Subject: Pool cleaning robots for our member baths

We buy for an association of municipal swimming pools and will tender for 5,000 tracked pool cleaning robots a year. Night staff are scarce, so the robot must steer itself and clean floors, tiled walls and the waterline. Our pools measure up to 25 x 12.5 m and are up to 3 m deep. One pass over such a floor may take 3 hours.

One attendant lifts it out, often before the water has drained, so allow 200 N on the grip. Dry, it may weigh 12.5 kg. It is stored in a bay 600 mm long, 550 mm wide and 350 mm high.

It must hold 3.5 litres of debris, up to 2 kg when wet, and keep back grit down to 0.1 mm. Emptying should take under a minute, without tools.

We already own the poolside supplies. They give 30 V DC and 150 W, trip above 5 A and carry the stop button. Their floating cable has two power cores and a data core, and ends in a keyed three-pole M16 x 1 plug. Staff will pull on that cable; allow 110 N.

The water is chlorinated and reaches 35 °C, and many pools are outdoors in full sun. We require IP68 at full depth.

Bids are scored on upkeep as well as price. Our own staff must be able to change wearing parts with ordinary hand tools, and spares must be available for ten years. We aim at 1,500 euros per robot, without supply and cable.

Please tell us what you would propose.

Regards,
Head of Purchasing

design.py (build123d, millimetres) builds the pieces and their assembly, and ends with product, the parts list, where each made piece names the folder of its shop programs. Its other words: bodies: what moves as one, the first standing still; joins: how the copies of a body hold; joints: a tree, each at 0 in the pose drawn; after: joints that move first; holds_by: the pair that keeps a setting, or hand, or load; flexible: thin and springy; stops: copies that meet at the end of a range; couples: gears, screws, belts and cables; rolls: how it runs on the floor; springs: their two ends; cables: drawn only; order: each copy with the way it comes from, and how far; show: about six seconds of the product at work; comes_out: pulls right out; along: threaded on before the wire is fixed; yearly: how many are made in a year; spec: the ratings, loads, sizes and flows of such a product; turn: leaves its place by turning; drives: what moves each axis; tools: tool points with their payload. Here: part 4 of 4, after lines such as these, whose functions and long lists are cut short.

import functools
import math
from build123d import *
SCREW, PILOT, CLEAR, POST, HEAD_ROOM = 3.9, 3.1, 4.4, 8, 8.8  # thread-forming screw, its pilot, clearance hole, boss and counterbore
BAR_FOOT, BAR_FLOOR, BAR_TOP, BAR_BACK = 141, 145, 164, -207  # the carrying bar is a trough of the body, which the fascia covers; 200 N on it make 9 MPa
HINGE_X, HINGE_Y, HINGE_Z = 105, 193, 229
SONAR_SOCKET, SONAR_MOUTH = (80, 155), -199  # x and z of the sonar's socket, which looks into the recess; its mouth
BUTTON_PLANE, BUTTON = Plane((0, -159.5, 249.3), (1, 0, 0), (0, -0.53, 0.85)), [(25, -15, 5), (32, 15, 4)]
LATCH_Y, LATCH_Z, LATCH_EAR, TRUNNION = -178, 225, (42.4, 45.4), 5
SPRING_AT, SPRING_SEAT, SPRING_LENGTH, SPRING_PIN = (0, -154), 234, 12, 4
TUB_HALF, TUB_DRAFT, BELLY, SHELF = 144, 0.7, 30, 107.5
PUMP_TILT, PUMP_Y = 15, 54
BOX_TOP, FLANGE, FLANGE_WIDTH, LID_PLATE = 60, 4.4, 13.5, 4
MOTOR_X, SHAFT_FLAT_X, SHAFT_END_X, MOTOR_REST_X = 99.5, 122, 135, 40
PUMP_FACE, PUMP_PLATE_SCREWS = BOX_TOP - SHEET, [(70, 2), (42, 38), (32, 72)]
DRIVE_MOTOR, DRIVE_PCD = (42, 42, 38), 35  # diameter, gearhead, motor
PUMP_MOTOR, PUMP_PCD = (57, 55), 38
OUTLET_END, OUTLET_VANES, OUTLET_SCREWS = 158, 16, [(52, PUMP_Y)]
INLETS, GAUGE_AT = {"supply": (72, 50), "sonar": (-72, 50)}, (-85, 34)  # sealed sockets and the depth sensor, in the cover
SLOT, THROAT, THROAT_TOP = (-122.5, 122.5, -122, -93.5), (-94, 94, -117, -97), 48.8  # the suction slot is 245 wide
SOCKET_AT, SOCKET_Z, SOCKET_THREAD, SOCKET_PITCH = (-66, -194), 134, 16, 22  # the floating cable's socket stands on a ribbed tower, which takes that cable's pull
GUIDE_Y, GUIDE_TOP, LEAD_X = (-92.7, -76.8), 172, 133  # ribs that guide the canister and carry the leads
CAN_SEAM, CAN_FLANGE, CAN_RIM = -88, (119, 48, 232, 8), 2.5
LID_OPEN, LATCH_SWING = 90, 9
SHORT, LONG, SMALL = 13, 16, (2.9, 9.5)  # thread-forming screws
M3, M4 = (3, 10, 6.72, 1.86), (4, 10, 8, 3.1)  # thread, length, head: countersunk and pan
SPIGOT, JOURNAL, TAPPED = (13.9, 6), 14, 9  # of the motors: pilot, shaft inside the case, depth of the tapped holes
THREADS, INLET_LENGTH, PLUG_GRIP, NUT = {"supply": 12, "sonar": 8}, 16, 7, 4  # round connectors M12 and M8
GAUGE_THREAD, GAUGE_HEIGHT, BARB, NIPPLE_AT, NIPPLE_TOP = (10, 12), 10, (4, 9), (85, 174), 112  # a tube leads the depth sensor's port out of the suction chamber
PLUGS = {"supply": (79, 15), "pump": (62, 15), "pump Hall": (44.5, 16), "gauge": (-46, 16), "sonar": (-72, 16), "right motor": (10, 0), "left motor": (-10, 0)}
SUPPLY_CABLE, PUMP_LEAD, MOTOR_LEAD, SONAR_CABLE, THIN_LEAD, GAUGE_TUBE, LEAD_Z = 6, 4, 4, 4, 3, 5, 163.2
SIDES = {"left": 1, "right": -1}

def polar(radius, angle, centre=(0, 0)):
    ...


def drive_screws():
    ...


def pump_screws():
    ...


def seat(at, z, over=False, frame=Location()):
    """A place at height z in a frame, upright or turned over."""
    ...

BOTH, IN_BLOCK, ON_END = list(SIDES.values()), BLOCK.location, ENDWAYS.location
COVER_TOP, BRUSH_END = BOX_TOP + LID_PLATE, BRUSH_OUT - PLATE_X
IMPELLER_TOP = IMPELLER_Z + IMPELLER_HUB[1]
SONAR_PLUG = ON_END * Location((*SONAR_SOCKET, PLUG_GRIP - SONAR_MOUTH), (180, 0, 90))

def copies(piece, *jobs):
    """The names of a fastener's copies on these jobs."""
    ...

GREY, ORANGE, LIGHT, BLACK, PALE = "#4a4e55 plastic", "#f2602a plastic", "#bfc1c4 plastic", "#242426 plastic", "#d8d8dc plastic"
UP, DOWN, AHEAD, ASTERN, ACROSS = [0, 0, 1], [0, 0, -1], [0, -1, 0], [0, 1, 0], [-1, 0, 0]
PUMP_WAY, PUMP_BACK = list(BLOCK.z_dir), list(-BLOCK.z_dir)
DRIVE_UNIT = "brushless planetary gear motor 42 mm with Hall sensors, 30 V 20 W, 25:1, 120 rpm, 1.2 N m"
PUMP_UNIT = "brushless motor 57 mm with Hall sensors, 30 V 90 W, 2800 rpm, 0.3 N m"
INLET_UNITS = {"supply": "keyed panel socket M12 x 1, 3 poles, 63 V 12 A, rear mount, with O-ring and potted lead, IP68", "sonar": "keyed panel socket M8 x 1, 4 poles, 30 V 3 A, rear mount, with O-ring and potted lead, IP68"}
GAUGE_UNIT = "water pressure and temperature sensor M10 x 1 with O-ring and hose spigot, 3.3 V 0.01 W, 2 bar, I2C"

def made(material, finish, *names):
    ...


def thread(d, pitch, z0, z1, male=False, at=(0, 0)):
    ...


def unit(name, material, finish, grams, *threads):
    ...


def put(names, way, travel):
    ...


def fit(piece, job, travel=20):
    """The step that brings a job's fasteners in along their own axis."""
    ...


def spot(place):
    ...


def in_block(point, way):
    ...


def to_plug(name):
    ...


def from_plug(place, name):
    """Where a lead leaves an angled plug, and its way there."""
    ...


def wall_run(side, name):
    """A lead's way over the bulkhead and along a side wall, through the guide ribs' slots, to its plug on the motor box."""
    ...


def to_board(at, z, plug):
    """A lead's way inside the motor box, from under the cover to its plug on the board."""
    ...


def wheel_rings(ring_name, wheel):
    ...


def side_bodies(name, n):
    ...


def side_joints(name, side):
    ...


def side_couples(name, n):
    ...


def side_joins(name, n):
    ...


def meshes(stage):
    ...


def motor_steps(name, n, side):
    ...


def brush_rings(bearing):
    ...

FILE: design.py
def track_steps(name, n, side):
    out, back = [side, 0, 0], [-side, 0, 0]
    steps = [
        {"group": f"{name} brush", "steps": [
            {"put": [f"Brush core-{n}"]}, put(f"Middle vanes-{n}", out, 100), put(f"End vanes-{2 * n - 1}", out, 60), put(f"End vanes-{2 * n}", back, 60),
            put(f"Brush hub-{n}", out, 30), put(f"Idle hub-{n}", back, 30), put(brush_rings(2 * n), back, 15)]},
        put(f"@{name} brush", out, 160),
        {"group": f"{name} plate", "steps": [
            {"put": [f"{name.title()} cheek-1"]}, put(brush_rings(2 * n - 1), out, 40),
            put(f"{name.title()} side plate-1", out, 30), fit("Screw", f"{name} cheek")]},
        put(f"@{name} plate", out, 50), fit("Long screw", f"{name} plate"),
        put(f"Centre gear-{n}", out, 50), put([f"Drive pinion-{n}", f"Idler-{n}"], out, 100), put(f"Gear guard-{n}", out, 50), fit("Screw", f"{name} guard"),
        put(f"Brush pinion-{n}", out, 90), fit("Screw", f"{name} brush", 80)]
    for wheel in (2 * n - 1, 2 * n):
        bearings = zip(wheel_rings("inner", wheel), wheel_rings("outer", wheel))
        steps += [{"group": f"wheel {wheel}", "steps": [{"put": [f"Wheel-{wheel}"]}, *(put(list(rings), way, 30) for rings, way in zip(bearings, (back, out)))]},
                  put(f"@wheel {wheel}", out, 40), put(f"Hub cap-{wheel}", out, 20)]
    return [*steps, fit("Screw", f"{name} hub"), put(f"Side float-{n}", out, 45), put(f"Track-{n}", out, 60), put(f"Side cover-{n}", out, 30)]


def fitting_steps(name, n):
    return [{"group": f"{name} hinge", "steps": [
        {"put": [f"Rear fitting-{n}"]}, put(f"Hinge bracket-{n}", AHEAD, 30), fit("Pin", f"{name} hinge"), put(f"Rear roller-{n}", ASTERN, 30), fit("Pin", f"{name} roller")]},
        put(f"@{name} hinge", DOWN, 170)]


EACH = [(name, n, side) for n, (name, side) in enumerate(SIDES.items(), 1)]
LATCH_AT = [0, LATCH_Y, LATCH_Z]

product = {
    "name": "Tracked pool cleaning robot",
    "yearly": 5000,
    "pieces": {
        **made("ASA", GREY, "Upper body", "Lid skin", "Well liner"),
        **made("ASA", ORANGE, "Fascia", "Lid frame", "Left pod", "Right pod"),
        **made("ASA", LIGHT, "Rear panel", "Outlet", "Grille", "Pump duct"),
        **made("ASA", BLACK, "Chassis", "Side cover"),
        **made("ASA", "#c9ccd1 paint", "Bezel"),
        **made("PP-GF30", BLACK, "Left side plate", "Right side plate", "Gear guard", "Motor box", "Box cover", "Impeller", "Hinge bracket"),
        **made("acetal (POM)", BLACK, "Wheel", "Hub cap", "Centre support", "Rear fitting", "Rear roller", "Canister clip", "Brush hub", "Idle hub"),
        **made("acetal (POM)", PALE, "Drive pinion", "Centre gear", "Idler", "Brush pinion"),
        **made("acetal (POM)", GREY, "Left cheek", "Right cheek"),
        **made("acetal (POM)", "#393c42 plastic", "Latch"),
        **made("PP", "#8e9196 plastic", "Canister shell", "Coarse basket", "Fine basket", "Brush core"),
        **made("PP", BLACK, "Canister handle"),
        **made("TPE", "#e8c21c plastic", "Canister cap"),
        **{name: {**piece, "flexible": True} for name, piece in made("PP", PALE, *(f"{stage} {wall} mesh" for stage in ("Coarse", "Fine") for wall in ("side", "top", "floor"))).items()},
        **made("TPU", "black rubber", "Track", "Scraper"),
        **made("TPE", PALE, "End vanes", "Middle vanes", "Inlet flap"),
        **made("foam", "white plastic", "Float", "Side float"),
        **made("foam", "black rubber", "Inlet gasket", "Seam gasket"),
        **made("aluminium 5052-H32", "aluminium", "Pump plate", "Left motor bracket", "Right motor bracket"),
        **made("sintered stainless steel", "stainless steel", "Drive dog"),
        **made("stainless steel 316", "stainless steel", "Latch spring"),
        **made("FR4", "green plastic", "Main board"),
        "Drive motor": unit(DRIVE_UNIT, "steel", "steel", 640, *(thread(M3[0], 0.5, 0, -TAPPED, at=at) for at in drive_screws())),
        "Drive shaft": unit(DRIVE_UNIT, "stainless steel 316", "stainless steel", 20),
        "Pump motor": unit(PUMP_UNIT, "steel", "blackened steel", 720, *(thread(M4[0], 0.7, 0, -TAPPED, at=(x, y - PUMP_Y)) for x, y in pump_screws())),
        "Pump shaft": unit(PUMP_UNIT, "stainless steel 316", "stainless steel", 25, thread(M4[0], 0.7, IMPELLER_TOP - PUMP_FACE - 0.2, IMPELLER_TOP - PUMP_FACE - 14)),
        "Shaft seal": unit("rotary shaft seal 8 x 16 x 7, type A, FKM, stainless spring", "rubber FKM", "black rubber", 2),
        "Box gasket": unit("O-ring 187 x 3, EPDM, 50 Shore A", "rubber EPDM", "black rubber", 5),
        **{f"{name.title()} inlet": unit(INLET_UNITS[name], "PA6", "black plastic", d, thread(d, 1, 0, INLET_LENGTH, True)) for name, d in THREADS.items()},
        **{f"{name.title()} inlet nut": unit(INLET_UNITS[name], "PA6", "black plastic", 1, thread(d, 1, 0, NUT)) for name, d in THREADS.items()},
        **{f"{name.title()} plug": unit(f"angled plug M{d} x 1 with coupling nut, moulded on its lead, IP68", "PA6", "black plastic", d, thread(d, 1, 0, PLUG_GRIP)) for name, d in THREADS.items()},
        "Depth sensor": unit(GAUGE_UNIT, "stainless steel 316", "stainless steel", 16, thread(GAUGE_THREAD[0], 1, 0, -GAUGE_THREAD[1], True)),
        "Sensor nut": unit(GAUGE_UNIT, "stainless steel 316", "stainless steel", 3, thread(GAUGE_THREAD[0], 1, 0, NUT)),
        "Cable socket": unit("keyed flange socket M16 x 1, 3 poles, 63 V 12 A, stainless shell, potted lead, IP68", "stainless steel 316", "blackened steel", 40),
        "Sonar": unit("potted underwater ultrasonic ranger, six transducers, 5 V 0.5 W, serial, M8 socket, IP68", "ABS", "black plastic", 80,
                      {"male": True, "d": THREADS["sonar"], "pitch": 1, **{end: [SONAR_SOCKET[0], y, SONAR_SOCKET[1]] for end, y in (("from", SONAR_MOUTH - 10), ("to", SONAR_MOUTH))}}),
        **{f"Wheel bearing {ring_name} ring": {"bought": "BEARING 6805", "material": "acetal (POM)", "finish": "white plastic"} for ring_name in ("inner", "outer")},  # acetal rings, glass balls
        **{f"Brush bearing {ring_name} ring": {"bought": "BEARING 6802", "material": "acetal (POM)", "finish": "white plastic"} for ring_name in ("inner", "outer")},
        **{name: {"bought": size, "material": "stainless steel 316", "finish": "stainless steel"} for name, size in (
            ("Screw", f"TAPPING {SCREW}x{SHORT}"), ("Long screw", f"TAPPING {SCREW}x{LONG}"), ("Small screw", "TAPPING 2.9x9.5"),
            ("Motor screw", "ISO10642 M3x10"), ("Pump screw", "ISO7045 M4x10"))},  # these two have a nylon locking patch, which isn't drawn

        "Pin": unit("coiled spring pin ISO8751 4 x 18, light duty, A4 stainless", "stainless steel 316", "stainless steel", 0.8),
        "Large washer": unit("large washer ISO7093 M4, 12 x 1, A4 stainless", "stainless steel 316", "stainless steel", 0.8),
    },
    "bodies": {
        "frame": ["Chassis-1"],
        **{body: names for name, n, _ in EACH for body, names in side_bodies(name, n).items()},
        "impeller": ["Impeller-1", "Pump shaft-1", *copies("Pump screw", "impeller"), *copies("Large washer", "impeller")],
        "lid": ["Lid frame-1", "Lid skin-1", "Float-1", "Latch spring-1", "Hinge bracket-1", "Hinge bracket-2", *copies("Screw", "bracket", "skin", "float"), *copies("Large washer", "float")],
        "latch": ["Latch-1"],
        "canister": ["Canister shell-1", "Coarse basket-1", "Fine basket-1", *meshes("Coarse"), *meshes("Fine"), "Seam gasket-1", "Seam gasket-2", "Canister clip-1", "Canister clip-2", "Canister handle-1", "Canister cap-1",
                     "Inlet flap-1", *copies("Screw", "handle"), *copies("Small screw", "flap", "clip")],
    },
    # The bearings' seats are left as moulded, so a ring may be a push fit; shoulders, hub caps and the brush's screw keep each in place
    "joins": [
        *(join for name, n, _ in EACH for join in side_joins(name, n)),
        *([seal, "Box cover-1", "press"] for seal in copies("Shaft seal", "pump inner", "pump outer")),
        *([f"{stage} basket-1", mesh, "overmould"] for stage in ("Coarse", "Fine") for mesh in meshes(stage)),
        ["Canister cap-1", "Canister shell-1", "press"], ["Canister handle-1", "Fine basket-1", "snap"], ["Grille-1", "Outlet-1", "snap"], ["Bezel-1", "Fascia-1", "glue"],
        ["Inlet gasket-1", "Chassis-1", "glue"], ["Seam gasket-1", "Coarse basket-1", "press"], ["Seam gasket-2", "Fine basket-1", "press"],
    ],
    "joints": [
        *(joint for name, side in SIDES.items() for joint in side_joints(name, side)),
        {"name": "impeller", "type": "hinge", "on": "frame", "moves": "impeller", "at": spot(seat((0, PUMP_Y), PUMP_FACE, frame=IN_BLOCK)), "axis": PUMP_WAY},  # its left-handed blades drive the water out
        # The latch holds the lid shut; open, it leans on its stops, 10 degrees past centre. The canister stands in its guides, held down by the shut lid
        {"name": "lid", "type": "hinge", "on": "frame", "moves": "lid", "at": [0, HINGE_Y, HINGE_Z], "axis": ACROSS, "range": [0, LID_OPEN], "after": {"latch": LATCH_SWING}, "holds_by": "hand"},
        {"name": "latch", "type": "hinge", "on": "lid", "moves": "latch", "at": LATCH_AT, "axis": ACROSS, "range": [0, LATCH_SWING]},
        {"name": "canister", "type": "slide", "on": "frame", "moves": "canister", "at": [0, CAN_SEAM, GUIDE_TOP], "axis": UP, "range": [0, 225], "comes_out": True, "holds_by": "hand", "after": {"latch": LATCH_SWING, "lid": LID_OPEN}},
    ],
    "stops": [
        {"joint": "lid", "at": 0, "between": ["Lid frame-1", "Upper body-1"]},
        {"joint": "lid", "at": LID_OPEN, "between": ["Hinge bracket-1", "Upper body-1"]},
        {"joint": "latch", "at": 0, "between": ["Latch-1", "Lid frame-1"]},
        {"joint": "latch", "at": LATCH_SWING, "between": ["Latch-1", "Lid frame-1"]},
        {"joint": "canister", "at": 0, "between": ["Fine basket-1", "Chassis-1"]},
    ],
    "couples": [couple for name, n, _ in EACH for couple in side_couples(name, n)],
    "rolls": {"along": AHEAD, "wheels": [[f"{name} track", f"Wheel-{2 * n - 1}"] for name, n, _ in EACH]},
    "springs": [{"copy": "Latch spring-1", "from": ["lid", [*SPRING_AT, SPRING_SEAT]], "to": ["latch", [*SPRING_AT, SPRING_SEAT + SPRING_LENGTH]]}],
    "drives": [
        *({"joint": f"{name} track", "by": [f"Drive motor-{n}", f"Drive shaft-{n}"], "rated": 5.5, "peak": 11, "speed": 130} for name, n, _ in EACH),
        {"joint": "impeller", "by": ["Pump motor-1", "Pump shaft-1"], "rated": 0.3, "peak": 0.45, "speed": 16800},
    ],
    "tools": [{"on": "Canister shell-1", "at": [0, CAN_SEAM + 20, 150], "payload_kg": 2}],  # a canister full of wet leaves
    # Rails. 30 V, 5 A: from the poolside box, which trips above that and has the stop button, through the floating cable, its socket, the supply lead, the supply inlet and J1; surge diode D1.
    #   Behind fuse F1, 0.5 A: converter U1 gives 12 V, 0.02 A for the pump bridge's gates, and U2 gives 5 V, 0.25 A for sonar, Hall sensors and regulator U3.
    #   3.3 V, 0.06 A: from U3, for controller U4, gyro U5, amplifier U11 and the depth sensor.
    # Pump motor: 2.9 A at work, 3.45 A rated, 5 A peak; fuse F4, 4 A; transistors Q1 to Q6 with gate drivers U8 to U10; J2 and the pump lead, J7 and the Hall lead.
    # Drive motors: 0.72 A rated, 1.4 A peak each; fuses F2 and F3, 1.5 A; bridges U6 and U7; J3 and J4, whose leads also carry the Hall sensors.
    # With 0.06 A for the converters that is 4.4 A at work and 4.95 A with all three at their ratings. Each bridge has a shunt, and the controller holds their sum to 4.9 A:
    #   the pump gives way while the tracks take their peak, and starts with the tracks at rest. The board loses 2 W.
    # Sonar: J5, sonar inlet, sonar lead. Depth sensor: J6, sensor lead. The supply lead's third core is the data line to the box.
    "cables": [
        {"d": SUPPLY_CABLE, "finish": "black rubber", "through": [
            ["frame", [SOCKET_AT[0], SOCKET_AT[1] + 6, SOCKET_Z - 7], ASTERN], ["frame", [SOCKET_AT[0] - 4, -167, 145], [-0.5, 0, 1]], *wall_run(-1, "supply")]},
        {"d": SONAR_CABLE, "finish": "black rubber", "through": [
            from_plug(SONAR_PLUG, "sonar"), ["frame", [SONAR_SOCKET[0] + 8, -182, 122], [0.7, 1, 0]], ["frame", [108, -170, 140], [0.5, 0, 1]], *wall_run(1, "sonar")]},
        *({"d": MOTOR_LEAD, "finish": "black rubber", "through": to_board(at, BOX_TOP - 6, name)} for name, at in INLETS.items()),
        *({"d": d, "finish": "red rubber", "through": [
            in_block((PUMP_MOTOR[0] / 2, PUMP_Y, z), (1, 0, 0)), in_block((PLUGS[name][0], PUMP_Y - 17, z + 2), (0, -1, 0.2)), *to_plug(name)]} for name, d, z in (("pump", PUMP_LEAD, 10), ("pump Hall", THIN_LEAD, 18))),
        *({"d": MOTOR_LEAD, "finish": "red rubber", "through": [
            in_block((-side * (MOTOR_X - sum(DRIVE_MOTOR[1:]) + 3), 0, DRIVE_MOTOR[0] / 2), (side * 0.7, 0, 0.7)), *to_plug(f"{name} motor")]} for name, side in SIDES.items()),
        {"d": THIN_LEAD, "finish": "white rubber", "through": to_board(GAUGE_AT, COVER_TOP - GAUGE_THREAD[1], "gauge")},
        {"d": GAUGE_TUBE, "finish": "clear", "through": [in_block((*GAUGE_AT, COVER_TOP + GAUGE_HEIGHT + BARB[1]), (0, 0, 1)), ["frame", [*NIPPLE_AT, NIPPLE_TOP], DOWN]]},  # silicone tube, pushed on at both ends
    ],
    "order": [
        {"put": ["Chassis-1"]}, put("Scraper-1", DOWN, 20), fit("Screw", "scraper"), put("Centre support-1", DOWN, 90), fit("Screw", "support"),
        put("Inlet gasket-1", UP, 20), put("Cable socket-1", UP, 20), fit("Screw", "socket"),
        {"group": "motor block", "steps": [
            {"put": ["Motor box-1"]}, *(step for each in EACH for step in motor_steps(*each)), put("Box gasket-1", PUMP_WAY, 10),
            {"group": "cover", "steps": [
                {"group": "pump", "steps": [{"put": ["Pump motor-1", "Pump shaft-1"]}, put("Pump plate-1", PUMP_WAY, 60), fit("Pump screw", "motor")]},
                {"put": ["Box cover-1"]}, put("@pump", PUMP_BACK, 70), fit("Screw", "pump plate"), fit("Shaft seal", "pump inner", 55), fit("Shaft seal", "pump outer", 55),
                put(["Supply inlet-1", "Sonar inlet-1"], PUMP_BACK, 25), put(["Supply inlet nut-1", "Sonar inlet nut-1", "Depth sensor-1"], PUMP_WAY, 20), put("Sensor nut-1", PUMP_BACK, 15),
                put("Main board-1", PUMP_BACK, 60), fit("Small screw", "board")]},
            put("@cover", PUMP_WAY, 70), fit("Screw", "box"),
            put("Impeller-1", PUMP_WAY, 25), fit("Large washer", "impeller"), fit("Pump screw", "impeller"),
            put("Pump duct-1", PUMP_WAY, 35), fit("Screw", "duct"), put("Outlet-1", PUMP_WAY, 10), fit("Screw", "outlet")]},
        put("@motor block", UP, 160), fit("Long screw", "left block"), fit("Long screw", "right block"), put(["Supply plug-1", "Sonar plug-1"], PUMP_WAY, 10),
        *(step for each in EACH for step in track_steps(*each)),
        put("Rear panel-1", ASTERN, 130), fit("Screw", "panel"), fit("Screw", "panel top"), put("Grille-1", PUMP_WAY, 30), put("Well liner-1", UP, 50),
        {"group": "canister", "steps": [
            {"put": ["Canister shell-1"]}, put("Inlet flap-1", ASTERN, 45), fit("Small screw", "flap"), put("Canister cap-1", UP, 10),
            *(put(f"Canister clip-{n}", [side, 0, 0], 20) for _, n, side in EACH), fit("Small screw", "clip"), put("Canister handle-1", UP, 15), fit("Screw", "handle"),
            *(step for n, stage in enumerate(("Coarse", "Fine"), 1) for step in (
                {"group": f"{stage} filter", "steps": [{"put": [f"{stage} basket-1"]}, *(put(mesh, AHEAD, 170) for mesh in meshes(stage)), put(f"Seam gasket-{n}", AHEAD, 10)]}, put(f"@{stage} filter", ASTERN, 170)))]},
        put("@canister", UP, 225),
        {"group": "top", "steps": [
            {"put": ["Upper body-1"]},
            {"group": "fascia", "steps": [{"put": ["Fascia-1"]}, put("Bezel-1", UP, 30), put("Sonar-1", ASTERN, 30)]}, put("@fascia", UP, 90), fit("Screw", "fascia"),
            put(["Left pod-1", "Right pod-1"], UP, 40), fit("Screw", "pod"),
            *(step for name, n, _ in EACH for step in fitting_steps(name, n)), fit("Screw", "fitting"),
            put("Lid frame-1", UP, 60), fit("Screw", "bracket"), put("Latch spring-1", UP, 20),
            {**put("Latch-1", UP, 50), "turn": {"at": LATCH_AT, "axis": ACROSS, "angle": 7}},
            put("Lid skin-1", list(BUTTON_PLANE.z_dir), 70), fit("Screw", "skin"), put("Float-1", DOWN, 170), fit("Large washer", "float"), fit("Screw", "float")]},
        put("@top", UP, 190), fit("Long screw", "body"), {"put": ["Sonar plug-2"], "path": [[0, PLUG_GRIP + 0.3, 0], [-70, 0, 0], [0, 0, 42], [0, -90, 0]]},
    ],
    "show": [
        {"move": {"roll": 500, "impeller": 3600}, "seconds": 2.2, "steady": True},
        {"move": {"roll": 0, "impeller": 6120}, "seconds": 1.6, "steady": True},
        {"move": {"latch": LATCH_SWING}, "seconds": 0.3},
        {"move": {"lid": LID_OPEN}, "seconds": 1},
        {"move": {"canister": 180}, "seconds": 1},
    ],
    # About 16 m3 of water an hour pass slot, throat, flap, both meshes, the chamber under liner and lid, impeller and grille; about a tenth more leaks in at the chamber's seams.
    "spec": {"size": [470, 510, 290], "grams": 11000, "volts": 30, "watts": 150, "ip": 68, "loads": [
        {"on": "Upper body-1", "newtons": 200, "way": AHEAD, "at": [0, BAR_BACK, BAR_TOP - 10]},  # lifted out by its bar, with the water still in it
        {"on": "Cable socket-1", "newtons": 110, "way": UP, "at": [*SOCKET_AT, SOCKET_Z]}], "flows": [
        {"of": "water", "in": [0, sum(SLOT[2:]) / 2, BELLY + 1], "out": [0, sum(THROAT[2:]) / 2, THROAT_TOP - 1], "bore": 18},
        {"of": "water", "in": [0, 0, 90], "out": spot(seat(polar(26, 90, (0, PUMP_Y)), OUTLET_END - 2, frame=IN_BLOCK)), "bore": 6}]},
}
